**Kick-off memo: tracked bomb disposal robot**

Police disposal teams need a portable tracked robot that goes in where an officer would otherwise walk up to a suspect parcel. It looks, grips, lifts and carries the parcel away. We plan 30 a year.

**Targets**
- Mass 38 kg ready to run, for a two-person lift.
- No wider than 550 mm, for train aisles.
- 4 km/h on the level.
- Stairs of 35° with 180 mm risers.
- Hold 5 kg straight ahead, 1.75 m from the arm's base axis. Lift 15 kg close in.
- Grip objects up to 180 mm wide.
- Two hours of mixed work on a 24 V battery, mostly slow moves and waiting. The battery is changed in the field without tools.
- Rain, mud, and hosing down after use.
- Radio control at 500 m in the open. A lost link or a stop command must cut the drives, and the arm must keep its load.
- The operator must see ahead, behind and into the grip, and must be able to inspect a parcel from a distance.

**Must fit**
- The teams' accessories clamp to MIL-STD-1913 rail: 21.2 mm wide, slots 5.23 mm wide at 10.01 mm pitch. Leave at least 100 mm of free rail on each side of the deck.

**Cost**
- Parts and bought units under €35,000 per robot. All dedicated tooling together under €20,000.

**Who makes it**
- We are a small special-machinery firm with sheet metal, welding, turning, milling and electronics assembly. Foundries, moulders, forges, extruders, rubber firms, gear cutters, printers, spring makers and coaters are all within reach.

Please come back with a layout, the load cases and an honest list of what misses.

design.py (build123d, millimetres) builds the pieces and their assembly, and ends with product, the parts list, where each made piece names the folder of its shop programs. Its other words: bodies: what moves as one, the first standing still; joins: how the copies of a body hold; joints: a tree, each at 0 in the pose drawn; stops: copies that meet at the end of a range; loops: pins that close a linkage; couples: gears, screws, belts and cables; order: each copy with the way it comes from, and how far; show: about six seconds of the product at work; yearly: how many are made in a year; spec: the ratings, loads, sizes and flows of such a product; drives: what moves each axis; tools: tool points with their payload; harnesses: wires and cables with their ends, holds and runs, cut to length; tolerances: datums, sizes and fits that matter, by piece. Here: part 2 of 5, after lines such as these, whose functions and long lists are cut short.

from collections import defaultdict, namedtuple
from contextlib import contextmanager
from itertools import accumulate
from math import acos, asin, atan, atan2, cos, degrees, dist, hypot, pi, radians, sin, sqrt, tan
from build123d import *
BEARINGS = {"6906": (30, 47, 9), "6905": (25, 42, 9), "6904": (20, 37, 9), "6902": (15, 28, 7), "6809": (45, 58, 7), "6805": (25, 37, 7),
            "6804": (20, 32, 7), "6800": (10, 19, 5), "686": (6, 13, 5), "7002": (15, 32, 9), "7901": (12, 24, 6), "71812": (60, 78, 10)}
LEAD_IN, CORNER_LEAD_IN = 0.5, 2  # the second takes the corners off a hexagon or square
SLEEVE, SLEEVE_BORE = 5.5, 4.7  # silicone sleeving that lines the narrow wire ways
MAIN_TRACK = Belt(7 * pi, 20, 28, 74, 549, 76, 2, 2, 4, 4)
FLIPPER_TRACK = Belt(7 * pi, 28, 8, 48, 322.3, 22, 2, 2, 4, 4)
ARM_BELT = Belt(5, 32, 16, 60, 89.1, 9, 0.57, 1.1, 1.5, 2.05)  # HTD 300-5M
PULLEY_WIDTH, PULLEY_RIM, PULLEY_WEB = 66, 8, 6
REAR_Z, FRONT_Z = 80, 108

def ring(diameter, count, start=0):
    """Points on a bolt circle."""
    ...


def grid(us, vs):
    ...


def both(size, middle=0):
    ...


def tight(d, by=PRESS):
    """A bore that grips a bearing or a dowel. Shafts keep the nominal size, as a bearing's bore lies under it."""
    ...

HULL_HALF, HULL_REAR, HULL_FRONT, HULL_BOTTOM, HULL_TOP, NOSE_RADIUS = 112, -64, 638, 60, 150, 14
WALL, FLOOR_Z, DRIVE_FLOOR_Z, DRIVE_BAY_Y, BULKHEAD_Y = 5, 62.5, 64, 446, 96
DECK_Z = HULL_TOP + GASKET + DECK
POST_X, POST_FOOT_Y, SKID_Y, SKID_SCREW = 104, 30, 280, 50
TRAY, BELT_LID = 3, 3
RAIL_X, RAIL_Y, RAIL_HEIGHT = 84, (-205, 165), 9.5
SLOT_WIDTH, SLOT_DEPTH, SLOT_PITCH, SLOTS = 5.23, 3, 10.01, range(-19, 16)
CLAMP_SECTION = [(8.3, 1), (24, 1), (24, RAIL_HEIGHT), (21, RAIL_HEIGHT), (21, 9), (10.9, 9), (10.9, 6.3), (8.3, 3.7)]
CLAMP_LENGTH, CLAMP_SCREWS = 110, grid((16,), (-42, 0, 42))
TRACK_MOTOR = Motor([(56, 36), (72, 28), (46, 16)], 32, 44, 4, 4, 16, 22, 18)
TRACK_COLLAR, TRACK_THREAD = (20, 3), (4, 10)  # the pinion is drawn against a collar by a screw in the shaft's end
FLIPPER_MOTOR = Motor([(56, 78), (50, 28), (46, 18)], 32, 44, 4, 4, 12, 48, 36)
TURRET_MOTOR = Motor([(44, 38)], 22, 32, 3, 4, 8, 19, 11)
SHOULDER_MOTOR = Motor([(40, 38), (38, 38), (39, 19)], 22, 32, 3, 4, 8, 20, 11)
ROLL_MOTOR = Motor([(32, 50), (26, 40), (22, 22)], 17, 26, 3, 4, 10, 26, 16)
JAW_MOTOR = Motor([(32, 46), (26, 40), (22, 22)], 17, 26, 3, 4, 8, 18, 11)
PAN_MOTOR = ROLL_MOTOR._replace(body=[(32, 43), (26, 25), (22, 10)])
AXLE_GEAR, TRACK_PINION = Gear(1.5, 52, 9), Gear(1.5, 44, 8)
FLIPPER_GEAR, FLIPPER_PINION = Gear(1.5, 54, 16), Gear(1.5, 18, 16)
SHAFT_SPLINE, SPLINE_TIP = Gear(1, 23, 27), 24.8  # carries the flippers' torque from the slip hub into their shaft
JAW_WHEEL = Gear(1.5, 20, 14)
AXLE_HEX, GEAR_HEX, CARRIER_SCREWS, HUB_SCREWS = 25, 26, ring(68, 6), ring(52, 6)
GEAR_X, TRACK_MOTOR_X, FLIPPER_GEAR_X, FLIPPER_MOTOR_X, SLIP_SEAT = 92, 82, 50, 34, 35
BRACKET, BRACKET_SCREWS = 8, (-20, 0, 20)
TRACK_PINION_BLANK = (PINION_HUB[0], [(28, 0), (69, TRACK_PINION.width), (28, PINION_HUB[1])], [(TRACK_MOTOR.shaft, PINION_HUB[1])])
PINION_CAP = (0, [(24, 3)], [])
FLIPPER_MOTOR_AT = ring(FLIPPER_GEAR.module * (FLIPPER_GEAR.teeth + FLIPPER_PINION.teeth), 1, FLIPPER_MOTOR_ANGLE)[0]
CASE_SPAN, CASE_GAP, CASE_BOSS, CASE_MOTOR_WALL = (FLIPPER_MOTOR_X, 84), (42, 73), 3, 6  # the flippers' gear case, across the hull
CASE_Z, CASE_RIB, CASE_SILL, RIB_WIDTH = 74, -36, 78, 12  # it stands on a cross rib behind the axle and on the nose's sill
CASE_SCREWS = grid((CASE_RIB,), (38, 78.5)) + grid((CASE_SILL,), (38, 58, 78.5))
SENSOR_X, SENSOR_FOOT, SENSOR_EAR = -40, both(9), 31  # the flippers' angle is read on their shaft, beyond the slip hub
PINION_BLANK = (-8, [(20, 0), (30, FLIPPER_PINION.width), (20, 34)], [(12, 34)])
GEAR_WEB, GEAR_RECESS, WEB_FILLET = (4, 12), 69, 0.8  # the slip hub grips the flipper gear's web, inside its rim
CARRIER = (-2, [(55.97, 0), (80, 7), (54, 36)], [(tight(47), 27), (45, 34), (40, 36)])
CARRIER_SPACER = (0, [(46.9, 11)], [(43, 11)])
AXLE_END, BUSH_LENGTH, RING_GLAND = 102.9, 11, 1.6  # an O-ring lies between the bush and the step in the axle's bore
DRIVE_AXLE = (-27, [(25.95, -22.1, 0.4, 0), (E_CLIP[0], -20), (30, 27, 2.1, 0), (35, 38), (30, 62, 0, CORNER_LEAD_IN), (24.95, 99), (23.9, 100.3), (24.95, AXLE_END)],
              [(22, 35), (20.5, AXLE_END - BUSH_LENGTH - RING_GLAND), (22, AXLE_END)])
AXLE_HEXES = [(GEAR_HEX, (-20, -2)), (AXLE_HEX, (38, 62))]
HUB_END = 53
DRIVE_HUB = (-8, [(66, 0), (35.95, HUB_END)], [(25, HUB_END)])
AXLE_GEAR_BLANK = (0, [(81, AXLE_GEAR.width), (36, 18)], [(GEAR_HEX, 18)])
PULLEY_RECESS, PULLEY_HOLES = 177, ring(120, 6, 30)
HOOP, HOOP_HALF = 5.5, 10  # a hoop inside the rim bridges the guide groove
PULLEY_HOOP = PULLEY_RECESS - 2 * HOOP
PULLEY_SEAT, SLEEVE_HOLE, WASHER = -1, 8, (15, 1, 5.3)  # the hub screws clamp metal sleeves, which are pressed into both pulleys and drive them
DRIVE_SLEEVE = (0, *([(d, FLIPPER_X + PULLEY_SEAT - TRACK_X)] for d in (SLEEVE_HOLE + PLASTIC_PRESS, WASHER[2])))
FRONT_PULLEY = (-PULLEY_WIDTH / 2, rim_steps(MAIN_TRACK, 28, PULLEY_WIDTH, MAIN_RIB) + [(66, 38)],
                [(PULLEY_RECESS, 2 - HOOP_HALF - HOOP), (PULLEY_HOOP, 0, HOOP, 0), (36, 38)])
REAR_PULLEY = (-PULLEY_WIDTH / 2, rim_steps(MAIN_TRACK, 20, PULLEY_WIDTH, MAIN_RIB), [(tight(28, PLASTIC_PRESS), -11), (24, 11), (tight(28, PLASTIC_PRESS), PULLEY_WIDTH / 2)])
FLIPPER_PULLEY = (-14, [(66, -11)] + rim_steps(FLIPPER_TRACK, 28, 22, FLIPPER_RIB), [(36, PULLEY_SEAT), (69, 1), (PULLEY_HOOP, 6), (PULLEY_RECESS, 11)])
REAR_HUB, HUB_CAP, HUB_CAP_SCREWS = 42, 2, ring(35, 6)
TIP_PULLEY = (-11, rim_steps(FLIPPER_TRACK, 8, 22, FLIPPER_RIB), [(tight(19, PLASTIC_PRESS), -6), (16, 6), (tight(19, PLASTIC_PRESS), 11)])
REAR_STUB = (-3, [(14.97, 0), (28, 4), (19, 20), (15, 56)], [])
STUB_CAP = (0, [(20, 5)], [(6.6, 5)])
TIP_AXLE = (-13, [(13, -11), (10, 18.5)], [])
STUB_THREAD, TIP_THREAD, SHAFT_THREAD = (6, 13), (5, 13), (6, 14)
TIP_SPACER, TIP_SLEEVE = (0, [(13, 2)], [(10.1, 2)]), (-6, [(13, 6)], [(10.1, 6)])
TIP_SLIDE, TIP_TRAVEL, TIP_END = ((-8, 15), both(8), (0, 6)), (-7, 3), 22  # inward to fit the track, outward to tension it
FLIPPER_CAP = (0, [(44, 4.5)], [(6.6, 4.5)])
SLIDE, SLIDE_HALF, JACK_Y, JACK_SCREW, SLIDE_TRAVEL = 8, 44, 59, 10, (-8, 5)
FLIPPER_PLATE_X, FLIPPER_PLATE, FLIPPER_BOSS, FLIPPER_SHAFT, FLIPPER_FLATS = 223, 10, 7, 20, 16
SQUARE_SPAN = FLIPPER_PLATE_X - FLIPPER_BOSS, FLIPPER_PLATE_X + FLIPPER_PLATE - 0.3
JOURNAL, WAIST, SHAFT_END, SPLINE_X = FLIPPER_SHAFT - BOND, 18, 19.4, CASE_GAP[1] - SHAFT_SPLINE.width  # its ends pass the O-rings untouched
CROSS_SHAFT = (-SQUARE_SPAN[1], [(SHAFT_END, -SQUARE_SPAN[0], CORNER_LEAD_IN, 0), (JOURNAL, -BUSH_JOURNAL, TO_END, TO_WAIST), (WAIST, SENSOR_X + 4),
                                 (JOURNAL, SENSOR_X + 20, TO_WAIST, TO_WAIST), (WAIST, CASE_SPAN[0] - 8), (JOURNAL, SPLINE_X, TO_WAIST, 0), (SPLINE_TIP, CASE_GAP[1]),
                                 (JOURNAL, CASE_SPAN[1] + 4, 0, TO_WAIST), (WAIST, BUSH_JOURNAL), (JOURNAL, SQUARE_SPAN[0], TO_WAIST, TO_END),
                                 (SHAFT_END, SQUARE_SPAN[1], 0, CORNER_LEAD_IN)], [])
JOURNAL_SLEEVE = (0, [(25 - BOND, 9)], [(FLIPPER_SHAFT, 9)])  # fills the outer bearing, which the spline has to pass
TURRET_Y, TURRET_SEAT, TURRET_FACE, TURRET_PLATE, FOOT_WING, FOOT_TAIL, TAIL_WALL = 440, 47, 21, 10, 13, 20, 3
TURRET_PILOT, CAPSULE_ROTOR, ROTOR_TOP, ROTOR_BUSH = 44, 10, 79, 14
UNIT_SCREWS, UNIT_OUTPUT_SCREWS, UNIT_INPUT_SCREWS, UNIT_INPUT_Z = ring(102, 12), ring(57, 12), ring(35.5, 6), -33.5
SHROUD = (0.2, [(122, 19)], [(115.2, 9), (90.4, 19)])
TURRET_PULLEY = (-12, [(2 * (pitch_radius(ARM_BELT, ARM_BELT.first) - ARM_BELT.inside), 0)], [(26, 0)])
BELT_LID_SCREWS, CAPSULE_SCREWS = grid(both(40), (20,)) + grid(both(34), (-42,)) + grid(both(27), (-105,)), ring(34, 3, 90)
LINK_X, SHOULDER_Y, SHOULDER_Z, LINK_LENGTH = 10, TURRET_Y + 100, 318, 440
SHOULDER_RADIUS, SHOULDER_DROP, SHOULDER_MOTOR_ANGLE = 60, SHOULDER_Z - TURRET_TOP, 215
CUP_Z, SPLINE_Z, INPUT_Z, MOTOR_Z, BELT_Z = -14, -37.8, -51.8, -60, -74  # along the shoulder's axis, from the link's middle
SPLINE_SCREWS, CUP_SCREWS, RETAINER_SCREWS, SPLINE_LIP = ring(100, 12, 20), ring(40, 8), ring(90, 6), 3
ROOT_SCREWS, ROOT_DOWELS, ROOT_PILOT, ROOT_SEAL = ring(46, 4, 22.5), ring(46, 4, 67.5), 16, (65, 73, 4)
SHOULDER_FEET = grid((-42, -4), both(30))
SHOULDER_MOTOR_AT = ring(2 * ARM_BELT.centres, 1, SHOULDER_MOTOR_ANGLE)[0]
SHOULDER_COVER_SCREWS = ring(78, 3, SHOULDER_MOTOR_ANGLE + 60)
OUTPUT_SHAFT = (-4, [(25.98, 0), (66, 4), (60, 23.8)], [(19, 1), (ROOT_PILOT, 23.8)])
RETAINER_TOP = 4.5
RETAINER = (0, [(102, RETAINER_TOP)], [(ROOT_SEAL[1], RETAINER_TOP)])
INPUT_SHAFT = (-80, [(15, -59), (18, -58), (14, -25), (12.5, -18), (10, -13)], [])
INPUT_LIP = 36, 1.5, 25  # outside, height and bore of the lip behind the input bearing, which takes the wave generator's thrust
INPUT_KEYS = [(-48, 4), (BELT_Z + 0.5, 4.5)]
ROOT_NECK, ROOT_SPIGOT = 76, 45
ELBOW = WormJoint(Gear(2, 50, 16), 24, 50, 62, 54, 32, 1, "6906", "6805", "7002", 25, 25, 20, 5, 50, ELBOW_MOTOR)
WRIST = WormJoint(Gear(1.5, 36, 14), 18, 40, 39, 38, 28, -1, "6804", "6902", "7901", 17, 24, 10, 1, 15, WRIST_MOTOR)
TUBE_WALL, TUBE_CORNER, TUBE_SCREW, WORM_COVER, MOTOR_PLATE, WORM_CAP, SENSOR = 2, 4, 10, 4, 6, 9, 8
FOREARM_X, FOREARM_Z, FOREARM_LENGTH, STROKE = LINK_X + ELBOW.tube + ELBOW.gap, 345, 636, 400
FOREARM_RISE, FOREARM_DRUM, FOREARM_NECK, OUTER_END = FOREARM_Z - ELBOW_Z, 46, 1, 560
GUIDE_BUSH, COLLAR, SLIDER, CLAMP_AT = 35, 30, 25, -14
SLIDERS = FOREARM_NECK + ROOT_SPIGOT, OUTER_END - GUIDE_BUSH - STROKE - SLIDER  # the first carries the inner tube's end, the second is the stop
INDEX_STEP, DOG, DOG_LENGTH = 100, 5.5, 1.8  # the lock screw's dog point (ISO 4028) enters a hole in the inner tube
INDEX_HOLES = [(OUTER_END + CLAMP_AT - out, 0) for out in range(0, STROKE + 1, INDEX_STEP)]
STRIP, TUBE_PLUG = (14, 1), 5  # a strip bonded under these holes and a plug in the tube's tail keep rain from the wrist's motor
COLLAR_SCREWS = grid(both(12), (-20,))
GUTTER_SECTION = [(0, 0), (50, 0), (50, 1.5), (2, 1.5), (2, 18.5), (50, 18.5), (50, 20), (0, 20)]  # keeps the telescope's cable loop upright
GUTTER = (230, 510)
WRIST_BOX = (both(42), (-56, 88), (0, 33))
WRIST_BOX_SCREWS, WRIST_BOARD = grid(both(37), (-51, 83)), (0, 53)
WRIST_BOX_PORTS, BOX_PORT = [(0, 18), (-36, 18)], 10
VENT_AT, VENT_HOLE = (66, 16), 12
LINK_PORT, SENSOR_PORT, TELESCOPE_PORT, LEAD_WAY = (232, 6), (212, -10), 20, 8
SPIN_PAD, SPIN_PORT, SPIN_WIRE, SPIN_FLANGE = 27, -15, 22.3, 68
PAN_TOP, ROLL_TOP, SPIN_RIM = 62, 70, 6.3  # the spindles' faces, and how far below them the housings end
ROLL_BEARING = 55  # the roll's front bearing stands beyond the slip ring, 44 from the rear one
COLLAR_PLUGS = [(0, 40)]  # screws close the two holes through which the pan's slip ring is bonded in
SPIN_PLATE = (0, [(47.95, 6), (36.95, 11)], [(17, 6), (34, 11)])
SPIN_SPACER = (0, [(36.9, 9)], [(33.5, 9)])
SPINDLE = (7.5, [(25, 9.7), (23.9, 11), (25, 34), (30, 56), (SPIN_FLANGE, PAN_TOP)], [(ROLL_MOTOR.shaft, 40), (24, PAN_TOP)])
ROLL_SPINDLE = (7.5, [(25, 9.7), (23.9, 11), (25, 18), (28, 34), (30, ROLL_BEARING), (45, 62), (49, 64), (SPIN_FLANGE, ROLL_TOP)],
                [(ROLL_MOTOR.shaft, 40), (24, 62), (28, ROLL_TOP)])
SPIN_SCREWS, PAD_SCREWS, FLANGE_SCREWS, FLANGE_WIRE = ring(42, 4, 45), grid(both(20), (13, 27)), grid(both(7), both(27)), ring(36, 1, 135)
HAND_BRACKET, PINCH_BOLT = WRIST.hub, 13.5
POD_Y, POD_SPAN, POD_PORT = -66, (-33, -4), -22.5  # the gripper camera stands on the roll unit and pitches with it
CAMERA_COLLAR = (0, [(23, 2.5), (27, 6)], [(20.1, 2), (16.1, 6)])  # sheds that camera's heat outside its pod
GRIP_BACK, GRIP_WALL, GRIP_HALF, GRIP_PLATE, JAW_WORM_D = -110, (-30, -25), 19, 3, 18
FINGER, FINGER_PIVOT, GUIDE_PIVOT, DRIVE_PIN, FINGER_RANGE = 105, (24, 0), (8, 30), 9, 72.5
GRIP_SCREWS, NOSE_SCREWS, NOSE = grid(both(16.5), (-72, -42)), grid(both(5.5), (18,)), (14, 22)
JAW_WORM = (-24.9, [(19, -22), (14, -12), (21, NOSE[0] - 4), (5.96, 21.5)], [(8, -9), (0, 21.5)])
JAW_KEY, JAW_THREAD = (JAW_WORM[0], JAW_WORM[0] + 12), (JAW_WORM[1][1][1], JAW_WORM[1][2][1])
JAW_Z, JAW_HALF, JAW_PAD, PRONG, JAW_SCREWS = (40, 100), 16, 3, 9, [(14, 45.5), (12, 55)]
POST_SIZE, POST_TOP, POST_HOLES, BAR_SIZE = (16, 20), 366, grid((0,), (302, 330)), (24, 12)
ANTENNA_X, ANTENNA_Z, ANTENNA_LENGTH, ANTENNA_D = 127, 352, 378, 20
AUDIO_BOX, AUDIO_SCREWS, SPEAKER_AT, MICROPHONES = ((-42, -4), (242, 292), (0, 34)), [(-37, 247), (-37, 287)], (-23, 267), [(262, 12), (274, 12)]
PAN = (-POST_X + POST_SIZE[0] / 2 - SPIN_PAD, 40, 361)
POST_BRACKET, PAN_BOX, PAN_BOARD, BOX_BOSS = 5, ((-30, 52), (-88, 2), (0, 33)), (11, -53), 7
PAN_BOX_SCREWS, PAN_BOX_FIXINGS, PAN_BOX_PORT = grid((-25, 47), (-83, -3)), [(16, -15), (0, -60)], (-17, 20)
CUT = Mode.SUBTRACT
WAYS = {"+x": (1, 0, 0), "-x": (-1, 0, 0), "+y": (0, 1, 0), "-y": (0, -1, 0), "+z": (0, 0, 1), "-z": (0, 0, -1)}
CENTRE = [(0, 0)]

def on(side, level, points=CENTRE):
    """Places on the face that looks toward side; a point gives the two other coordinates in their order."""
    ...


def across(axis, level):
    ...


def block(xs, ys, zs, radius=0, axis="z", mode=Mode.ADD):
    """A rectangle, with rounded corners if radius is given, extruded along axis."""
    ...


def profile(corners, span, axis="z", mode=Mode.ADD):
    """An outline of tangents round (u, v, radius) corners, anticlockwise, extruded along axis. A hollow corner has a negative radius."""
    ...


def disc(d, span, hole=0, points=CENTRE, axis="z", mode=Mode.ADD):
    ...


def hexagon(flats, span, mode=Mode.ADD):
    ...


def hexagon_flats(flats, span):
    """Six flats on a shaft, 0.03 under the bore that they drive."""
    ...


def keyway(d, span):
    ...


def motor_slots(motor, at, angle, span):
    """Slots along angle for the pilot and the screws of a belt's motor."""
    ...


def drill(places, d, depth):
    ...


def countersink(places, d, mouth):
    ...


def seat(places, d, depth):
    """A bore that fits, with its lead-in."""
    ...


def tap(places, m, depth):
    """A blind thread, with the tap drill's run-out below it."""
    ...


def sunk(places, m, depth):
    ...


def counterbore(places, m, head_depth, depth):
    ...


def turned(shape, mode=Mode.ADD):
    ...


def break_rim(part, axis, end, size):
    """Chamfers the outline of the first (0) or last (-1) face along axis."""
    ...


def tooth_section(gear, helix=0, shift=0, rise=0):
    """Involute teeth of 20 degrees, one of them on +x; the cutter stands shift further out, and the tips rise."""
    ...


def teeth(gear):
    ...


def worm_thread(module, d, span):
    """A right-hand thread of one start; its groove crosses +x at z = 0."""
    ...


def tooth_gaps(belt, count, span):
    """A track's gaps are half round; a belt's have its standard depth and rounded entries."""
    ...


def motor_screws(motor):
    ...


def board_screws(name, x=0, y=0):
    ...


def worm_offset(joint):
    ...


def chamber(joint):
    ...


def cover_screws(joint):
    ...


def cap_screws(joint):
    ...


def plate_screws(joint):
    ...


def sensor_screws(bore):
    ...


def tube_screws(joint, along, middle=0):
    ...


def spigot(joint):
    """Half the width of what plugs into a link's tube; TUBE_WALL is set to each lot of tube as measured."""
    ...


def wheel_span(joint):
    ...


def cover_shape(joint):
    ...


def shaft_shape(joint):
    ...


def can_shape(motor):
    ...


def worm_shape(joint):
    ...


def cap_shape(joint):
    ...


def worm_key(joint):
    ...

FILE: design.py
def make_front_pulley():
    half = PULLEY_WIDTH / 2
    with BuildPart() as pulley:
        turned(FRONT_PULLEY)
        tooth_gaps(MAIN_TRACK, MAIN_TRACK.second, both(half))
        disc(PULLEY_RECESS, (HOOP_HALF, half), 66, mode=CUT)
        disc(PULLEY_HOOP, (PULLEY_WEB, half), 66, mode=CUT)
        drill(on("+z", PULLEY_WEB, PULLEY_HOLES), 44, PULLEY_WEB)
        seat(on("+z", 38, HUB_SCREWS), SLEEVE_HOLE, 38)
        disc(18, (PULLEY_WEB, 38), points=ring(62, 6, 30), mode=CUT)  # the boss is fluted between the sleeves
    return pulley.part


def make_rear_pulley():
    half, room = PULLEY_WIDTH / 2, REAR_PULLEY[1][0][0] - 2 * PULLEY_RIM
    with BuildPart() as pulley:
        turned(REAR_PULLEY)
        tooth_gaps(MAIN_TRACK, MAIN_TRACK.first, both(half))
        for side in (-1, 1):
            disc(room, (side * HOOP_HALF, side * half), REAR_HUB, mode=CUT)
            disc(room - 2 * HOOP, (side * PULLEY_WEB / 2, side * half), REAR_HUB, mode=CUT)
        drill(on("+z", PULLEY_WEB / 2, ring(79, 6, 30)), 28, PULLEY_WEB)
        drill(on("+z", half, HUB_CAP_SCREWS), 2.3, 10)
    return pulley.part


def make_hub_cap():
    with BuildPart() as cap:
        disc(REAR_HUB + 2, (0, HUB_CAP))
        drill(on("+z", HUB_CAP, HUB_CAP_SCREWS), 3.4, HUB_CAP)
    return cap.part


def make_flipper_pulley():
    half = FLIPPER_TRACK.width / 2
    with BuildPart() as pulley:
        turned(FLIPPER_PULLEY)
        tooth_gaps(FLIPPER_TRACK, FLIPPER_TRACK.first, both(half))
        disc(PULLEY_RECESS, (-half, 1 - PULLEY_WEB), 74, mode=CUT)
        drill(on("+z", 1, PULLEY_HOLES), 44, PULLEY_WEB)
        seat(on("-z", FLIPPER_PULLEY[0], HUB_SCREWS), SLEEVE_HOLE, PULLEY_SEAT - FLIPPER_PULLEY[0])
    return pulley.part


def make_drive_sleeve():
    return plain_turned(DRIVE_SLEEVE)


def make_tip_pulley():
    with BuildPart() as pulley:
        turned(TIP_PULLEY)
        tooth_gaps(FLIPPER_TRACK, FLIPPER_TRACK.second, both(FLIPPER_TRACK.width / 2))
    return pulley.part


def plain_turned(shape):
    with BuildPart() as piece:
        turned(shape)
    return piece.part


def make_bearing_carrier():
    with BuildPart() as carrier:
        turned(CARRIER)
        disc(60.1, (0, 1.15), CARRIER[1][0][0], mode=CUT)  # for an O-ring 56 x 1.5
        sunk(on("+z", 7, CARRIER_SCREWS), 4, 7)
    return carrier.part


def make_carrier_spacer():
    return plain_turned(CARRIER_SPACER)


def make_drive_axle():
    with BuildPart() as axle:
        turned(DRIVE_AXLE)
        for flats, span in AXLE_HEXES:
            hexagon_flats(flats, span)
    return axle.part


def make_drive_hub():
    with BuildPart() as hub:
        turned(DRIVE_HUB)
        hexagon(AXLE_HEX, (DRIVE_HUB[0], HUB_END), CUT)
        drill(on("+z", 0, HUB_SCREWS), 5, 8)
    return hub.part


def make_axle_gear():
    with BuildPart() as gear:
        teeth(AXLE_GEAR)
        turned((0, AXLE_GEAR_BLANK[1][1:], []))
        hexagon(GEAR_HEX, (0, 18), CUT)
        countersink(on("+z", 18) + on("-z", 0), GEAR_HEX - 1, GEAR_HEX + 2 * LEAD_IN)
        disc(GEAR_RECESS, (AXLE_GEAR.width / 2, AXLE_GEAR.width), 37, mode=CUT)
        drill(on("+z", AXLE_GEAR.width, ring(53, 8)), 14, AXLE_GEAR.width)
    return gear.part


def keyed_pinion(gear, blank):
    start, ((hub, _), *_), ((bore, end),) = blank
    teeth(gear)
    turned((start, [(hub, end)], []))
    seat(on("+z", end) + on("-z", start), bore, (end - start) / 2)
    keyway(bore, (start, end))


def make_track_pinion():
    with BuildPart() as pinion:
        keyed_pinion(TRACK_PINION, TRACK_PINION_BLANK)
        drill(on("+z", TRACK_PINION.width, ring(42, 8, 22.5)), 13, TRACK_PINION.width)
    return pinion.part


def make_pinion_cap():
    return end_cap(PINION_CAP, TRACK_THREAD[0])


def make_flipper_pinion():
    with BuildPart() as pinion:
        keyed_pinion(FLIPPER_PINION, PINION_BLANK)
    return pinion.part


def make_flipper_gear():
    with BuildPart() as gear:
        teeth(FLIPPER_GEAR)
        seat(on("+z", FLIPPER_GEAR.width) + on("-z", 0), GEAR_RECESS, GEAR_WEB[0])
        fillet(gear.edges().filter_by(GeomType.CIRCLE).filter_by_position(Axis.Z, GEAR_WEB[0] - 0.1, GEAR_WEB[1] + 0.1), WEB_FILLET)
        seat(on("+z", GEAR_WEB[1]) + on("-z", GEAR_WEB[0]), SLIP_SEAT, FLIPPER_GEAR.width / 2)
    return gear.part


def make_gear_case():  # holds both shafts on both sides of the teeth, so that the tooth force stays inside it
    (start, end), foot, nose = CASE_SPAN, CASE_Z - FRONT_Z, CASE_SILL + 5
    screws = [(FLIPPER_MOTOR_AT[0] + x, FLIPPER_MOTOR_AT[1] + y) for x, y in motor_screws(FLIPPER_MOTOR)]
    with BuildPart() as case:
        profile([(CASE_RIB - 5, foot), (nose, foot), (nose - 30, FLIPPER_MOTOR_AT[1], 30), (0, 0, 26), (CASE_RIB - 5, foot + 10)], CASE_SPAN)
        block((2 * CASE_RIB, CASE_SILL - 4), both(-foot), CASE_GAP, 6.5, "y", CUT)
        disc(46, (start - CASE_BOSS, start))
        seat(on("+z", end), tight(42), end - CASE_GAP[1])
        drill(on("+z", CASE_GAP[0]), tight(37), 9)
        drill(on("+z", CASE_GAP[0]), 37.5, 1)  # leads the bearing in
        drill(on("-z", start - CASE_BOSS), 33, CASE_BOSS)
        seat(on("-z", start, [FLIPPER_MOTOR_AT]), FLIPPER_MOTOR.pilot, FLIPPER_GEAR_X - start)
        drill(on("+z", end, [FLIPPER_MOTOR_AT]), tight(22), BUSH_LENGTH)
        drill(on("+z", end, screws), 10.5, end - start - CASE_MOTOR_WALL)
        sunk(on("+z", start + CASE_MOTOR_WALL, screws), 4, CASE_MOTOR_WALL)
        tap(on("-y", foot, CASE_SCREWS), 4, 7.5)
    return case.part


def make_motor_bracket():
    foot = DRIVE_FLOOR_Z - FRONT_Z
    with BuildPart() as bracket:
        profile([(-28, foot), (28, foot), (0, 0, 29)], (0, BRACKET))
        seat(on("-z", 0), TRACK_MOTOR.pilot, BRACKET)
        sunk(on("+z", BRACKET, motor_screws(TRACK_MOTOR)), 4, BRACKET)
        tap(on("-y", foot, grid(BRACKET_SCREWS, (BRACKET / 2,))), 4, 10)
    return bracket.part


def make_sensor_bracket():
    foot = DRIVE_FLOOR_Z - FRONT_Z
    with BuildPart() as bracket:
        profile([(-14, foot), (14, foot), (0, 0, 23.5), (0, SENSOR_EAR, 9), (0, 0, 23.5)], (0, BRACKET))
        seat(on("+z", BRACKET), FLIPPER_SHAFT + 10, BRACKET)
        drill(on("+z", BRACKET, sensor_screws(FLIPPER_SHAFT)), 3, BRACKET)
        tap(on("-y", foot, grid(SENSOR_FOOT, (BRACKET / 2,))), 4, 10)
    return bracket.part


def make_flipper_shaft():
    start, end = SQUARE_SPAN
    with BuildPart() as shaft:
        turned(CROSS_SHAFT)
        for side, z in grid((-1, 1), (-1, 1)):  # a square at each end
            flat, span = (side * (FLIPPER_FLATS / 2 - 0.02), side * 11), (z * start, z * end)
            block(both(11), flat, span, mode=CUT)
            block(flat, both(11), span, mode=CUT)
        with BuildSketch(across("z", SPLINE_X)):
            Circle(SPLINE_TIP)
            add(tooth_section(SHAFT_SPLINE), mode=CUT)
        extrude(amount=SHAFT_SPLINE.width, mode=CUT)
        tap(on("+z", end) + on("-z", -end), *SHAFT_THREAD)
    return shaft.part


def make_journal_sleeve():
    return plain_turned(JOURNAL_SLEEVE)


def make_flipper_plate():
    tip, (along, wide, deep) = FLIPPER_TRACK.centres, TIP_SLIDE
    with BuildPart() as plate:
        profile([(0, 0, 42), (tip + TIP_END - 13, -4, 13), (tip + TIP_END - 13, 4, 13)], (0, FLIPPER_PLATE))
        break_rim(plate, Axis.Z, -1, 1)
        for x0, x1 in ((32, 104), (120, 196), (212, 294)):  # pockets between the ribs
            y0, y1 = (31 - 0.075 * x for x in (x0, x1))
            profile([(x0, -y0, 6), (x1, -y1, 6), (x1, y1, 6), (x0, y0, 6)], (2, FLIPPER_PLATE), mode=CUT)
        disc(40, (-FLIPPER_BOSS, 0))
        block(both(FLIPPER_FLATS / 2), both(FLIPPER_FLATS / 2), (-FLIPPER_BOSS, FLIPPER_PLATE), mode=CUT)
        block([tip + end + travel for end, travel in zip(along, TIP_TRAVEL)], both(wide[1] + 0.05), deep, 3.2, mode=CUT)  # guides the tip slide
        profile([(tip + travel, 0, 2.75) for travel in TIP_TRAVEL], (0, FLIPPER_PLATE), mode=CUT)
        drill(on("+x", tip + TIP_END, [(0, deep[1] / 2)]), 3.4, 5)
    return plate.part


def make_tip_slide():
    (_, end), _, (_, top) = TIP_SLIDE
    with BuildPart() as slide:
        block(*TIP_SLIDE, 3.5)
        seat(on("-z", 0), 10, top)
        tap(on("+x", end, [(0, top / 2)]), 3, 8.5)
    return slide.part


def end_cap(shape, m=6):
    with BuildPart() as cap:
        turned((*shape[:2], []))
        sunk(on("+z", shape[1][0][1]), m, shape[1][0][1])
    return cap.part


def make_flipper_cap():
    return end_cap(FLIPPER_CAP)


def make_stub_cap():
    return end_cap(STUB_CAP)


def make_tip_axle():
    with BuildPart() as axle:
        turned(TIP_AXLE)
        tap(on("+z", TIP_AXLE[1][-1][1]), *TIP_THREAD)
    return axle.part


def make_tip_spacer():
    return plain_turned(TIP_SPACER)


def make_tip_sleeve():  # takes the screw's pull between the inner rings
    return plain_turned(TIP_SLEEVE)


def make_rear_stub():
    with BuildPart() as stub:
        turned(REAR_STUB)
        tap(on("+z", REAR_STUB[1][-1][1]) + on("-z", REAR_STUB[0]), *STUB_THREAD)
    return stub.part


def make_tension_slide():
    with BuildPart() as slide:
        block(both(SLIDE_HALF), both(16), (0, SLIDE), 6)
        seat(on("+z", SLIDE), 15, 3.2)
        sunk(on("-z", 0), 6, SLIDE)
        for x in both(POST_FOOT_Y):
            profile([(x + travel, 0, 2.75) for travel in SLIDE_TRAVEL], (0, SLIDE), mode=CUT)
    return slide.part


def make_jack_block():
    with BuildPart() as jack:
        block(both(6), both(16), (0, SLIDE), 2)
        sunk(on("+z", SLIDE, grid((0,), both(JACK_SCREW))), 4, SLIDE)
        drill(on("+x", 6, [(0, SLIDE / 2)]), 4, 12)
    return jack.part


def make_track_skid():
    sole = 16.2 - REAR_Z
    with BuildPart() as skid:
        profile([(-160, sole + 10, 10), (160, sole + 10, 10), (SKID_SCREW, 0, 14), (-SKID_SCREW, 0, 14)], (0, 8))
        profile([(-160, sole + 10, 10), (160, sole + 10, 10)], (8, 38))
        block(both(175), (sole + 9, 0), (8, 38), mode=CUT)
        profile([(-112, sole + 25, 8), (112, sole + 25, 8), (24, -10, 8), (-24, -10, 8)], (0, 8), mode=CUT)
        drill(on("+z", 8, grid(both(SKID_SCREW), (0,))), 5.5, 8)
    return skid.part


# ======== Turret and shoulder
def make_arm_foot():
    motor = (0, -ARM_BELT.centres)
    with BuildPart() as foot:
        wing = [(23, -108, 10), (44, -CLAMP_LENGTH / 2 - 11, -11), (RAIL_X + 18, 6 - CLAMP_LENGTH / 2, 6), (RAIL_X + 18, CLAMP_LENGTH / 2 - 6, 6)]
        profile(wing + [(-x, y, r) for x, y, r in wing[::-1]], (0, FOOT_WING))
        profile([(0, 0, 57), (-44, -58, -11), (-23, -108, 10), (23, -108, 10), (44, -58, -11)], (0, FOOT_TAIL))
        disc(114, (FOOT_TAIL, TURRET_SEAT))
        for x in both(77):
            block(both(15, x), both(22), (4, FOOT_WING), 6.5, mode=CUT)
        for x, k in grid(both(RAIL_X), both(3)):  # keys in the rails' slots
            block(both(7, x), both(2.5, k * SLOT_PITCH), (-2.5, 0))
        seat(on("+z", TURRET_SEAT), 90, 28)
        disc(82, (4, TURRET_SEAT), mode=CUT)
        drill(on("-z", 0), 64, TURRET_SEAT)
        profile([(0, 0, 32), (*motor, 21)], (0, FOOT_TAIL - TAIL_WALL), mode=CUT)
        motor_slots(TURRET_MOTOR, motor, 90, (0, FOOT_TAIL))
        tap(on("+z", TURRET_SEAT, UNIT_SCREWS), 4, 12)
        tap(on("-z", 0, BELT_LID_SCREWS), 3, 6)
        drill(on("+z", FOOT_WING, [(side * (RAIL_X + x), y) for side in (-1, 1) for x, y in CLAMP_SCREWS]), 5.5, FOOT_WING)
    return foot.part


def make_rail_clamp():
    with BuildPart() as clamp:
        profile(CLAMP_SECTION, both(CLAMP_LENGTH / 2), "y")
        drill(on("+z", 9, CLAMP_SCREWS), 5, 8)
    return clamp.part


def make_belt_lid():
    with BuildPart() as lid:
        profile([(36, 28, 10), (-36, 28, 10), (-24, -108, 9), (24, -108, 9)], (0, BELT_LID))
        drill(on("+z", BELT_LID), 22.5, BELT_LID)
        drill(on("+z", BELT_LID, BELT_LID_SCREWS), 3.4, BELT_LID)
        drill(on("+z", BELT_LID, CAPSULE_SCREWS), 3, BELT_LID)
    return lid.part

def make_turret_pulley():
    with BuildPart() as pulley:
        turned(TURRET_PULLEY)
        tooth_gaps(ARM_BELT, ARM_BELT.first, (TURRET_PULLEY[0], 0))  # HTD 5M
        sunk(on("-z", -12, UNIT_INPUT_SCREWS), 3, 12)
    return pulley.part


def make_turret_shroud():
    with BuildPart() as shroud:
        turned(SHROUD)
        counterbore(on("+z", 19, UNIT_SCREWS), 4, 4.5, 10)
    return shroud.part


def make_turret_plate():
    offset = SHOULDER_Y - TURRET_Y
    with BuildPart() as plate:
        profile([(0, 0, 48), (18, offset + 30, 10), (-36, offset + 30, 10)], (0, TURRET_PLATE))
        break_rim(plate, Axis.Z, -1, 1)
        seat(on("-z", 0), TURRET_PILOT, 2)
        drill(on("+z", TURRET_PLATE), ROTOR_BUSH, TURRET_PLATE)
        counterbore(on("+z", TURRET_PLATE, UNIT_OUTPUT_SCREWS), 4, 3, TURRET_PLATE)
        sunk(on("-z", 0, [(LINK_X + x, offset + y) for x, y in SHOULDER_FEET]), 6, TURRET_PLATE)
    return plate.part


def make_shoulder_housing():
    start = INPUT_Z + SPLINE_LIP + 0.2
    with BuildPart() as housing:
        for radius, end in ((SHOULDER_RADIUS, -22), (51, 4)):
            profile([(-38, -SHOULDER_DROP), (38, -SHOULDER_DROP), (0, 0, radius)], (start, end))
        disc(102, (4, 10))
        seat(on("-z", start), 110, SPLINE_Z - start)
        disc(88, (SPLINE_Z, CUP_Z + 1), mode=CUT)
        seat(on("+z", 10), 78, 20)
        drill(on("+z", 10), 73, 30)
        for y, z in ((-58, -44), (-48, -23)):  # the foot is hollow
            block(both(22), (-SHOULDER_DROP, y), (z, -1), 6.5, "y", CUT)
        tap(on("-z", SPLINE_Z, SPLINE_SCREWS), 5, 10)
        tap(on("+z", 10, RETAINER_SCREWS), 4, 10)
        tap(on("-y", -SHOULDER_DROP, [(y, x) for x, y in SHOULDER_FEET]), 6, 11.5)
    return housing.part


def make_shoulder_shaft():
    end = OUTPUT_SHAFT[1][-1][1]
    with BuildPart() as shaft:
        turned(OUTPUT_SHAFT)
        tap(on("-z", 0, CUP_SCREWS), 8, 15)
        tap(on("+z", end, ROOT_SCREWS), 6, 12)
        seat(on("+z", end, ROOT_DOWELS), tight(6), end)
    return shaft.part


def make_bearing_retainer():
    with BuildPart() as retainer:
        turned(RETAINER)
        sunk(on("+z", RETAINER_TOP, RETAINER_SCREWS), 4, RETAINER_TOP)
    return retainer.part


def make_input_cover():
    lip, lip_height, lip_bore = INPUT_LIP
    with BuildPart() as cover:
        profile([(0, 0, SHOULDER_RADIUS), (*SHOULDER_MOTOR_AT, 24)], (MOTOR_Z - 6, MOTOR_Z))
        disc(2 * SHOULDER_RADIUS, (MOTOR_Z, INPUT_Z + SPLINE_LIP))
        seat(on("+z", INPUT_Z + SPLINE_LIP), 110, SPLINE_LIP)  # centres the wave generator's bearing on the circular spline
        drill(on("+z", INPUT_Z), 86, 7)
        seat(on("+z", INPUT_Z - 7), tight(28), 12)
        disc(lip, (MOTOR_Z - 6 - lip_height, MOTOR_Z - 6), lip_bore)
        drill(on("-z", MOTOR_Z - 6, [SHOULDER_MOTOR_AT]), 42, 2)
        motor_slots(SHOULDER_MOTOR, SHOULDER_MOTOR_AT, SHOULDER_MOTOR_ANGLE, (MOTOR_Z - 6, MOTOR_Z))
        counterbore(on("-z", MOTOR_Z - 6, SPLINE_SCREWS), 5, 6, 15)
        drill(on("-z", MOTOR_Z - 6, SHOULDER_COVER_SCREWS), 3, 9)
    return cover.part


def make_input_shaft():
    with BuildPart() as shaft:
        turned(INPUT_SHAFT)
        for z, floor in INPUT_KEYS:  # DIN 6885 key seats
            profile([(0, z - 2.5, 2.5), (0, z + 2.5, 2.5)], (floor, 8), "x", CUT)
    return shaft.part


def make_shoulder_cover():
    with BuildPart() as cover:
        profile([(0, 0, SHOULDER_RADIUS), (*SHOULDER_MOTOR_AT, 24)], (-18, 0))
        fillet(cover.edges().group_by(Axis.Z)[0], 6)
        profile([(0, 0, SHOULDER_RADIUS - 3.5), (*SHOULDER_MOTOR_AT, 20.5)], (-15.5, 0), mode=CUT)
        disc(10, (-16, 0), points=SHOULDER_COVER_SCREWS)
        counterbore(on("-z", -18, SHOULDER_COVER_SCREWS), 3, 3.5, 18)
    return cover.part


def make_link_root():
    half, plug = ELBOW.tube / 2, spigot(ELBOW)
    with BuildPart() as root:
        profile([(-ROOT_NECK, half), (-ROOT_NECK, -half), (0, 0, 38)], (15, half))
        turned((6, [(ROOT_PILOT - 0.03, 10), (ROOT_SEAL[0], 16)], []))
        block((-ROOT_NECK, 12 - ROOT_NECK), both(half), (-half, 15))
        break_rim(root, Axis.Z, -1, 1.5)
        block((-ROOT_NECK - ROOT_SPIGOT, -ROOT_NECK), both(plug), both(plug), 3, "x")
        break_rim(root, Axis.X, 0, 1)
        hollow_spigot(-ROOT_NECK - ROOT_SPIGOT, 1)
        sunk(on("+z", half, ROOT_SCREWS), 6, 15)
        seat(on("+z", half, ROOT_DOWELS), 6, 15)  # the dowels carry the shoulder's torque
        tube_threads(ELBOW, -ROOT_NECK - TUBE_SCREW)
    return root.part


# ======== Links
def tube_threads(joint, along, middle=0):
    points = tube_screws(joint, along, middle)
    tap(on("+z", spigot(joint), points) + on("-z", -spigot(joint), points), 4, 7.2)


def hollow_spigot(end, way, middle=0):
    """A root's spigot is bored where its screws bite, and has a thin square wall beyond them."""
    disc(36, (end, end + way * ROOT_SPIGOT), points=[(middle, 0)], axis="x", mode=CUT)
    block((end, end + way * (ROOT_SPIGOT - TUBE_SCREW - 6)), both(19.5, middle), both(19.5), 6.5, "x", CUT)


def square_tube(size, span):
    block(span, both(size / 2), both(size / 2), TUBE_CORNER, "x")
    block(span, both(size / 2 - TUBE_WALL), both(size / 2 - TUBE_WALL), TUBE_CORNER - TUBE_WALL, "x", CUT)


def make_lower_tube():
    length = LINK_LENGTH - ELBOW.half - ROOT_NECK
    with BuildPart() as tube:
        square_tube(ELBOW.tube, (0, length))
        drill(on("+z", ELBOW.tube / 2, tube_screws(ELBOW, TUBE_SCREW) + tube_screws(ELBOW, length - TUBE_SCREW)), 4.5, ELBOW.tube)
        for port, d in ((LINK_PORT, 11), (SENSOR_PORT, 7)):
            drill(on("-z", -ELBOW.tube / 2, [port]), d, TUBE_WALL)
    return tube.part


def make_forearm_root():
    half, plug = ELBOW.tube / 2, spigot(ELBOW)
    with BuildPart() as root:
        profile([(0, 0, FOREARM_DRUM), (FOREARM_NECK + 9, FOREARM_DRUM + 9, -9), (FOREARM_NECK, FOREARM_RISE + half), (-6, FOREARM_RISE, half),
                 (-42, 58, -18)], both(half))
        for end in (0, -1):
            break_rim(root, Axis.Z, end, 1.5)
        block((FOREARM_NECK, FOREARM_NECK + ROOT_SPIGOT), both(plug, FOREARM_RISE), both(plug), 3, "x")
        break_rim(root, Axis.X, -1, 1)
        disc(2 * FOREARM_DRUM - 7, (-half, half - 6), 40, mode=CUT)
        profile([(-11.5, 56, 7.5), (-14, 95, 10.5)], (-half, half - 6), mode=CUT)
        hexagon(ELBOW.stub, both(half), CUT)
        hollow_spigot(FOREARM_NECK + ROOT_SPIGOT, -1, FOREARM_RISE)
        tube_threads(ELBOW, FOREARM_NECK + TUBE_SCREW, FOREARM_RISE)
    return root.part


def make_outer_tube():
    half = ELBOW.tube / 2
    with BuildPart() as tube:
        square_tube(ELBOW.tube, (FOREARM_NECK, OUTER_END))
        drill(on("+z", half, tube_screws(ELBOW, FOREARM_NECK + TUBE_SCREW)), 4.5, ELBOW.tube)
        drill(on("+z", half, [(OUTER_END + x, y) for y, x in COLLAR_SCREWS]), 4.2, ELBOW.tube)
        drill(on("+y", half, [(OUTER_END + CLAMP_AT, 0)]), 9, TUBE_WALL)
    return tube.part


def make_inner_tube():
    start, end = SLIDERS[0], FOREARM_LENGTH - WRIST.half
    with BuildPart() as tube:
        square_tube(WRIST.tube, (start, end))
        drill(on("+z", WRIST.tube / 2, tube_screws(WRIST, end - TUBE_SCREW)), 4.5, WRIST.tube)
        drill(on("+z", WRIST.tube / 2, [(at + SLIDER / 2, 0) for at in SLIDERS]), tight(6), WRIST.tube)
        drill(on("+y", WRIST.tube / 2, INDEX_HOLES), DOG + 0.3, TUBE_WALL)
        drill(on("+z", WRIST.tube / 2, [(end - TELESCOPE_PORT, -LEAD_WAY)]), 10, TUBE_WALL)
    return tube.part


def make_sealing_strip():
    width, thickness = STRIP
    with BuildPart() as strip:
        block((INDEX_HOLES[-1][0] - width / 2, INDEX_HOLES[0][0] + width / 2), both(width / 2), (0, thickness), 3)
    return strip.part


def make_tube_plug():
    half = WRIST.tube / 2 - TUBE_WALL
    with BuildPart() as plug:
        block(both(half), both(half), (0, TUBE_PLUG), TUBE_CORNER - TUBE_WALL)
    return plug.part


def make_slider():
    with BuildPart() as slider:
        block(both(spigot(ELBOW) - 0.1), both(spigot(ELBOW) - 0.1), (0, SLIDER), 4)
        for end in (0, -1):
            break_rim(slider, Axis.Z, end, 1)
        block(both(WRIST.tube / 2 + 0.05), both(WRIST.tube / 2 + 0.05), (0, SLIDER), TUBE_CORNER + 0.1, mode=CUT)
        drill(on("+x", 23, [(0, SLIDER / 2)]), 6, 46)
    return slider.part


def make_guide_bush():
    with BuildPart() as bush:
        block(both(spigot(ELBOW)), both(spigot(ELBOW)), (-GUIDE_BUSH, 0), 3)
        block(both(ELBOW.tube / 2), both(ELBOW.tube / 2), (0, 3), 5)
        block(both(WRIST.tube / 2 + 0.15), both(WRIST.tube / 2 + 0.15), (-GUIDE_BUSH, 3), TUBE_CORNER + 0.15, mode=CUT)
        drill(on("+y", 23, [(0, CLAMP_AT)]), 9, 4)
        drill(on("+x", 23, COLLAR_SCREWS), 4.2, 46)
    return bush.part


def make_telescope_collar():
    half = ELBOW.tube / 2 + 0.1
    with BuildPart() as collar:
        block(both(half + 4), (-half - 4, half + 10), (-COLLAR, 6), 7)
        for end in (0, -1):
            break_rim(collar, Axis.Z, end, 1)
        block(both(half), both(half), (-COLLAR, 3), TUBE_CORNER + 0.1, mode=CUT)
        block(both(21), both(21), (3, 6), 4.5, mode=CUT)
        drill(on("+y", half + 10, [(0, CLAMP_AT)]), 8, 10)
        drill(on("+x", half + 4, COLLAR_SCREWS), 4, 2 * half + 8)  # the screws' ends pin the tube and the bush
    return collar.part


def make_cable_gutter():
    with BuildPart() as gutter:
        profile(GUTTER_SECTION, GUTTER, "x")
    return gutter.part


# ======== Worm joints: elbow and wrist
def worm_housing(joint):
    half, offset, plug, side = joint.tube / 2, worm_offset(joint), spigot(joint), joint.side
    ahead, behind = ("+x", "-x")[::side]
    nose, tail = side * (joint.half + joint.spigot), -side * joint.half
    _, outside, width = BEARINGS[joint.large]
    floor, bore = wheel_span(joint)[1], BEARINGS[joint.thrust][1]
    with BuildPart() as housing:
        profile([(0, 0, joint.radius), (joint.half, offset - half), (joint.half, offset + half), (-joint.half, offset + half),
                 (-joint.half, offset - half)], both(half))
        block((-tail, nose), (offset - plug - 20, 2 * offset), both(half), 9, mode=CUT)  # spot face for the tube's end
        for end in (0, -1):
            break_rim(housing, Axis.Z, end, 1.5)
        block((-tail, nose), both(plug, offset), both(plug), 3, "x")
        break_rim(housing, Axis.X, -(side > 0), 1)
        with BuildSketch(across("x", tail)) as corners:  # a round barrel over the worm
            with Locations((offset, 0)):
                Rectangle(joint.tube, 2 * joint.tube, align=(Align.MIN, Align.CENTER))
                Circle(half, mode=CUT)
        extrude(corners.sketch, 1.2 * joint.half, dir=WAYS[ahead], mode=CUT)
        seat(on("-z", -half), chamber(joint), half + floor)
        if joint is ELBOW:
            disc(chamber(joint), (floor, half - 4), outside + 10, mode=CUT)
            disc(60, (-half, floor), points=ring(56, 6, 150)[:5], mode=CUT)  # the wall is thinner between the cover's screws
        seat(on("-z", floor), tight(outside), width)
        drill(on("+z", half), outside - 4, 2)
        seat(on(ahead, nose, [(offset, 0)]), bore, abs(nose - tail))
        countersink(on(behind, tail, [(offset, 0)]), bore, bore + 2 * LEAD_IN)
        tap(on("-z", -half, cover_screws(joint)), 3, 6.6)
        tap(on(ahead, nose, [(offset + y, z) for y, z in plate_screws(joint)]), 3, 7)
        tap(on(behind, tail, [(offset + y, z) for y, z in cap_screws(joint)]), 3, 8)
        tube_threads(joint, side * (joint.half + TUBE_SCREW), offset)
        if joint is WRIST:  # way out for the motor's leads
            profile([(nose - 6, offset + LEAD_WAY, 3.5), (-joint.half - TELESCOPE_PORT, offset + LEAD_WAY, 3.5)], (-plug, 5 - plug), mode=CUT)
    return housing.part


def worm_cover(joint):
    with BuildPart() as cover:
        turned(cover_shape(joint))
        drill(on("-z", -WORM_COVER, cover_screws(joint)), 3.4, WORM_COVER)
        tap(on("-z", -WORM_COVER, sensor_screws(BEARINGS[joint.small][0])), 3, 5.5)
    return cover.part


def worm_shaft(joint):
    start = joint.tube / 2 + joint.gap
    with BuildPart() as shaft:
        turned(shaft_shape(joint))
        hexagon_flats(joint.hexagon, wheel_span(joint))
        hexagon_flats(joint.stub, (start, start + joint.hub))
        if joint is WRIST:  # the pinch bolt passes through this notch, so that the hand cannot slide off
            block(both(12), (PINCH_BOLT - 2.7, 20), both(2.25, start + joint.hub / 2), mode=CUT)
    return shaft.part


def worm(joint):  # its hardened flanks are polished, not ground
    with BuildPart() as shaft:
        turned(worm_shape(joint))
        keyway(joint.motor.shaft, worm_key(joint))
        worm_thread(joint.wheel.module, joint.worm, both(10 * joint.wheel.module))
    return shaft.part


def worm_cap(joint):
    with BuildPart() as cap:
        turned(cap_shape(joint))
        counterbore(on("+z", WORM_CAP, cap_screws(joint)), 3, 3, WORM_CAP)
    return cap.part


def motor_plate(joint):
    half = spigot(joint) - 0.2
    with BuildPart() as plate:
        block(both(half), both(half), (0, MOTOR_PLATE), 3)
        seat(on("-z", 0), joint.motor.pilot, MOTOR_PLATE)
        sunk(on("+z", MOTOR_PLATE, motor_screws(joint.motor)), 3, MOTOR_PLATE)
        drill(on("-z", 0, plate_screws(joint)), 3.4, MOTOR_PLATE)
        if joint is WRIST:  # way out for the motor's leads
            block(both(3.5, -LEAD_WAY), (half - 4.3, half + 6), (0, MOTOR_PLATE), 2.2, mode=CUT)
    return plate.part


def make_elbow_housing():
    return worm_housing(ELBOW)


def make_elbow_cover():
    return worm_cover(ELBOW)


def make_elbow_shaft():
    return worm_shaft(ELBOW)


def make_elbow_worm():
    return worm(ELBOW)


def make_elbow_cap():
    return worm_cap(ELBOW)


def make_elbow_motor_plate():
    return motor_plate(ELBOW)


def make_wrist_housing():
    return worm_housing(WRIST)


def make_wrist_cover():
    return worm_cover(WRIST)


def make_wrist_shaft():
    return worm_shaft(WRIST)


def make_wrist_worm():
    return worm(WRIST)


def make_wrist_cap():
    return worm_cap(WRIST)


def make_wrist_motor_plate():
    return motor_plate(WRIST)


def board_box(size, lid_screws, board):
    """An open box with posts for its lid and bosses for a joint board."""
    xs, ys, (_, top) = size
    block(*size, 5)
    block((xs[0] + 2.5, xs[1] - 2.5), (ys[0] + 2.5, ys[1] - 2.5), (2.5, top), 2.5, mode=CUT)
    disc(8, (2, top), points=lid_screws)
    disc(6.5, (2, BOX_BOSS), points=board_screws("Joint board", *board))
    drill(on("+z", top, lid_screws), 2.3, 10)
    drill(on("+z", BOX_BOSS, board_screws("Joint board", *board)), 1.7, BOX_BOSS - 1.2)


def box_lid(size, lid_screws):
    with BuildPart() as lid:
        block(*size[:2], (0, 2), 5)
        drill(on("+z", 2, lid_screws), 3.4, 2)
    return lid.part


def make_wrist_box():
    with BuildPart() as box:
        board_box(WRIST_BOX, WRIST_BOX_SCREWS, WRIST_BOARD)
        drill(on("-z", 0), 44, 2.5)
        drill(on("-z", 0, cover_screws(WRIST)), 3.4, 2.5)
        drill(on("-x", WRIST_BOX[0][0], WRIST_BOX_PORTS), BOX_PORT, 2.5)
        drill(on("-x", WRIST_BOX[0][0], [VENT_AT]), VENT_HOLE, 2.5)
    return box.part


def make_wrist_lid():
    return box_lid(WRIST_BOX, WRIST_BOX_SCREWS)


# ======== Roll and pan unit
def collar_plugs():
    return on("+x", SPIN_FLANGE / 2, COLLAR_PLUGS) + on("-x", -SPIN_FLANGE / 2, COLLAR_PLUGS)


def spin_housing(top):
    rim = top - SPIN_RIM
    with BuildPart() as housing:
        profile([(0, 0, 26), (SPIN_PAD, -25), (SPIN_PAD, 25)], (6, 34))
        disc(SPIN_FLANGE, (34, rim))
        disc(65.7, (rim - 1, rim), 61.3, mode=CUT)  # for a greased O-ring 62 x 1.5 under the spindle's flange
        if top == ROLL_TOP:
            seat(on("-z", 6), tight(37), 12)
            seat(on("+z", rim), BEARINGS["6809"][1], rim - ROLL_BEARING)
            drill(on("+z", rim), 55, rim - 36)
        else:
            seat(on("-z", 6), tight(37), 28)
            seat(on("+z", rim), 55, rim - 36)
            drill(collar_plugs(), 3, 7)
        drill(on("+z", 36), 33, 30)
        drill(on("+z", 36, [(SPIN_WIRE, 0)]), SLEEVE, 30)
        tap(on("-z", 6, SPIN_SCREWS), 3, 7)
        tap(on("+x", SPIN_PAD, PAD_SCREWS), 5, 8)
    return housing.part


def make_spindle_housing():
    return spin_housing(PAN_TOP)


def make_roll_housing():
    return spin_housing(ROLL_TOP)


def flanged_spindle(shape):
    top = shape[1][-1][1]
    with BuildPart() as spindle:
        turned(shape)
        keyway(ROLL_MOTOR.shaft, (shape[0], shape[2][0][1]))
        drill(on("+z", top, FLANGE_SCREWS), 4, 6)
        drill(on("+z", top, FLANGE_WIRE), SLEEVE, top - ROLL_BEARING)
    return spindle.part


def make_spindle():
    return flanged_spindle(SPINDLE)


def make_roll_spindle():
    return flanged_spindle(ROLL_SPINDLE)


def make_spindle_spacer():
    return plain_turned(SPIN_SPACER)


def make_spindle_plate():
    with BuildPart() as plate:
        turned(SPIN_PLATE)
        sunk(on("+z", 6, motor_screws(ROLL_MOTOR)), 3, 6)
        drill(on("+z", 6, SPIN_SCREWS), 3.4, 6)
        profile([(SPIN_WIRE, 0, 3.5), (SPIN_WIRE + 5, 0, 3.5)], (0, 6), mode=CUT)
        tap(on("+y", 24, [(0, 3)]) + on("-y", -24, [(0, 3)]), 3, 6)
    return plate.part


def motor_can(motor):
    with BuildPart() as can:
        turned(can_shape(motor))
        drill(on("+y", 26, [(0, 3)]), 3.4, 52)
        drill(on("+x", 26, [(0, SPIN_PORT)]), 16, 8)
        if motor is PAN_MOTOR:  # a drain
            drill(on("-z", can_shape(motor)[0]), 2, 3)
        else:  # for the camera's lead
            drill(on("-y", -26, [(0, POD_PORT)]), 7, 4)
    return can.part


def make_motor_can():
    return motor_can(PAN_MOTOR)


def make_roll_can():
    return motor_can(ROLL_MOTOR)


def make_camera_pod():
    back, front = POD_SPAN
    with BuildPart() as pod:
        profile([(0, POD_Y, 14.5), (14.5, -20), (-14.5, -20)], POD_SPAN)
        fillet(pod.edges().group_by(Axis.Z)[0], 2)
        block(both(5), (-29, -25), (front, 5.9))
        profile([(0, POD_Y, 12), (10, -31, 2), (-10, -31, 2)], (back + 2.5, front - 2.5), mode=CUT)
        disc(52, (back, 6), mode=CUT)
        drill(on("+z", front, [(0, POD_Y)]), 23.2, 2.5)
        drill(on("-y", -29, [(0, POD_PORT)]), 7, 4)
        drill(on("-y", -29, [(0, 3)]), 3.4, 4)
    return pod.part


def make_camera_collar():
    return plain_turned(CAMERA_COLLAR)


def make_hand_bracket():
    side, bolt = [(14, -16, 5), (26, 10, -7), (22.5, 22, 4.5), (22.5, 29 - SPIN_PORT, 4.5)], [(-PINCH_BOLT, HAND_BRACKET / 2)]
    with BuildPart() as bracket:
        profile(side + [(-x, y, r) for x, y, r in side[::-1]], (0, HAND_BRACKET))
        hexagon(WRIST.stub, (0, HAND_BRACKET), CUT)
        block(both(1.7), (-21, 0), (0, HAND_BRACKET), mode=CUT)  # the pinch bolt draws this slit shut
        counterbore(on("+z", HAND_BRACKET, [(y, z - SPIN_PORT) for y, z in PAD_SCREWS]), 5, HAND_BRACKET - 5, HAND_BRACKET)
        counterbore(on("+x", 19, bolt), 5, 6, 23)
        drill(on("-x", -19, bolt), 5, 19)
    return bracket.part


# ======== Gripper
def flange_ears(half, depth, span):
    """Ears for the screws in a spindle's flange, on two sides of a block."""
    x, y = FLANGE_SCREWS[-1]
    ear = [(half, depth), (x, y, 5), (-x, y, 5), (-half, depth)]
    profile(ear + [(-u, -v, *r) for u, v, *r in ear], span)
    drill(on("+z", span[1], FLANGE_SCREWS), 4.5, span[1] - span[0])


def make_gripper_body():
    with BuildPart() as body:
        block(both(20.5), both(GRIP_HALF), (GRIP_BACK, GRIP_WALL[1]), 1.5)
        flange_ears(19, GRIP_HALF, (GRIP_BACK, GRIP_BACK + 6))
        block(both(18), both(17), (GRIP_BACK, GRIP_BACK + 32), 4.5, mode=CUT)  # room for the motor's leads
        disc(33, (GRIP_BACK, GRIP_WALL[0]), mode=CUT)
        drill(on("+z", GRIP_WALL[1]), JAW_MOTOR.pilot, 5)
        sunk(on("+z", GRIP_WALL[1], motor_screws(JAW_MOTOR)), 3, 5)
        tap(on("+y", GRIP_HALF, GRIP_SCREWS) + on("-y", -GRIP_HALF, GRIP_SCREWS), 3, 6)
    return body.part


def make_gripper_plate():
    (x, z), (gx, gz) = FINGER_PIVOT, GUIDE_PIVOT
    with BuildPart() as plate:
        profile([(15, -76, 6), (29, -26, -8), (x, z, 11), (gx, gz, 8), (-gx, gz, 8), (-x, z, 11), (-29, -26, -8), (-15, -76, 6)], (0, GRIP_PLATE))
        drill(on("+z", GRIP_PLATE, [(x, z), (-x, z), (gx, gz), (-gx, gz)]), 6.1, GRIP_PLATE)
        drill(on("+z", GRIP_PLATE, GRIP_SCREWS), 3.4, GRIP_PLATE)
        drill(on("+z", GRIP_PLATE, NOSE_SCREWS), 4.1, GRIP_PLATE)
    return plate.part


def make_nose_block():
    with BuildPart() as nose:
        block(both(10), both(GRIP_HALF), NOSE)
        seat(on("-z", NOSE[0]), 6, 8)
        tap(on("+y", GRIP_HALF, NOSE_SCREWS) + on("-y", -GRIP_HALF, NOSE_SCREWS), 4, 8.2)
    return nose.part


def make_jaw_worm():
    with BuildPart() as shaft:
        turned(JAW_WORM)
        keyway(JAW_MOTOR.shaft, JAW_KEY)
        worm_thread(JAW_WHEEL.module, JAW_WORM_D, JAW_THREAD)
    return shaft.part


def make_finger_link():
    half, fork = GRIP_HALF - 0.2, JAW_WHEEL.width / 2 + 0.15
    with BuildPart() as link:
        profile([(0, 0, 6), (FINGER, 0, 6)], both(half))
        for xs in ((-12, 19), (FINGER - 25, FINGER + 12)):
            block(xs, both(6), both(fork), 2.2, "y", CUT)
        for xs in ((25, 47), (53, 74)):
            block(xs, both(6), both(10), 4, "y", CUT)
        seat(on("+z", half, grid((0, FINGER), (0,))), tight(6), 2 * half)
        drill(on("+z", half, [(DRIVE_PIN, 0)]), tight(4), 2 * half)
    return link.part


def make_jaw_carrier():
    half = JAW_WHEEL.width / 2
    with BuildPart() as carrier:
        profile([(*FINGER_PIVOT, 6), (15, 56, 3), (7, 59), (3.5, 39.5, -3.5), (*GUIDE_PIVOT, 6)], both(half))
        drill(on("+z", half, [FINGER_PIVOT, GUIDE_PIVOT]), 6.1, 2 * half)
        drill(on("+z", half, JAW_SCREWS), 4, 2 * half)
    return carrier.part


def make_jaw():
    with BuildPart() as jaw:
        profile([(JAW_PAD, JAW_Z[0]), (23, JAW_Z[0]), (8, JAW_Z[1] - 4, 4), (JAW_PAD, JAW_Z[1])], both(JAW_HALF))
        block((7, 30), (JAW_Z[0], JAW_Z[1]), both(JAW_WHEEL.width / 2), mode=CUT)
        block((0, 8), both(PRONG, JAW_Z[1]), both(JAW_WHEEL.width / 2), 4, "x", CUT)  # two prongs, to pull wires
        sunk(on("+z", JAW_HALF, JAW_SCREWS), 4, JAW_HALF)
    return jaw.part


def make_jaw_pad():
    with BuildPart() as pad:
        block(JAW_Z, both(JAW_HALF), (0, JAW_PAD), 2)
        block(both(PRONG, JAW_Z[1]), both(JAW_WHEEL.width / 2), (0, JAW_PAD), 4, mode=CUT)
    return pad.part


# ======== Rear frame, antenna and camera head
def make_frame_post():
    half, depth, top = POST_SIZE[0] / 2, POST_SIZE[1] / 2, POST_TOP - DECK_Z
    with BuildPart() as post:
        profile([(-38, 0), (38, 0), (36, 6, 2), (depth + 12, 20, -12), (depth, top), (-depth, top), (-depth - 12, 20, -12), (-36, 6, 2)], both(half), "x")
        profile([(0, 26, 5.5), (0, 128, 5.5)], (3 - half, half), "x", CUT)
        drill(on("+z", 8, grid((0,), both(POST_FOOT_Y))), 4.5, 8)
        drill(on("+x", half, [(y, z - DECK_Z) for y, z in POST_HOLES]), 5, 2 * half)
        tap(on("+z", top), 6, 15)
    return post.part


def make_cross_bar():
    with BuildPart() as bar:
        block(both(HULL_HALF + 1), both(BAR_SIZE[0] / 2), (0, BAR_SIZE[1]), 4)
        break_rim(bar, Axis.Z, -1, 1.5)
        block(both(88), both(7), (0, 8), 6.5, mode=CUT)  # finger grip
        sunk(on("+z", BAR_SIZE[1], grid(both(POST_X), (0,))), 6, BAR_SIZE[1])
    return bar.part


def make_antenna_bracket():
    (y0, _), (z0, z1), _ = AUDIO_BOX
    with BuildPart() as bracket:
        profile([(y0 + 4, z0 + 4, 4), (9, z0 + 4, 4), (13, ANTENNA_Z), (-13, ANTENNA_Z), (-21, z1 + 8, -8), (y0 + 4, z1 - 4, 4)], (0, 4))
        block(both(13), (ANTENNA_Z - 8, ANTENNA_Z), (4, 32))
        drill(on("+y", ANTENNA_Z, [(0, ANTENNA_X - HULL_HALF)]), 12.2, 8)
        drill(on("+z", 32, [(0, ANTENNA_Z - 4)]), 4, 12)
        sunk(on("+z", 4, POST_HOLES), 5, 4)
        drill(on("+z", 4, AUDIO_SCREWS), 3.4, 4)
    return bracket.part


def make_audio_box():
    xs, ys, (_, top) = AUDIO_BOX
    with BuildPart() as box:
        block(*AUDIO_BOX, 4)
        fillet(box.edges().group_by(Axis.Z)[-1], 2)
        block((xs[0] + 2.5, xs[1] - 2.5), (ys[0] + 2.5, ys[1] - 2.5), (0, top - 2.5), 2, mode=CUT)
        disc(7, (0, top - 2), points=AUDIO_SCREWS)
        drill(on("-z", 0, AUDIO_SCREWS), 2.3, 11)
        drill(on("+z", top, [(SPEAKER_AT[0] + x, SPEAKER_AT[1] + y) for x, y in CENTRE + ring(10, 6) + ring(19, 10)]), 2.5, 2.5)
        drill(on("-x", xs[0], MICROPHONES), 2, 2.5)
        drill(on("+x", xs[1], [(254, 14)]), 6, 2.5)
    return box.part


def make_post_bracket():
    post = [(y - PAN[1], z - PAN[2]) for y, z in POST_HOLES]
    with BuildPart() as bracket:
        profile([(-44, -66, 6), (20, -66, 6), (20, 27, 6), (-20, 27, 6), (-34, -10, -8), (-44, -24, 6)], (0, POST_BRACKET))
        sunk(on("+z", POST_BRACKET, PAD_SCREWS + post), 5, POST_BRACKET)
        drill(on("+z", POST_BRACKET, [(0, SPIN_PORT)]), 13, POST_BRACKET)
        drill(on("+z", POST_BRACKET, PAN_BOX_FIXINGS), 3, POST_BRACKET)
    return bracket.part
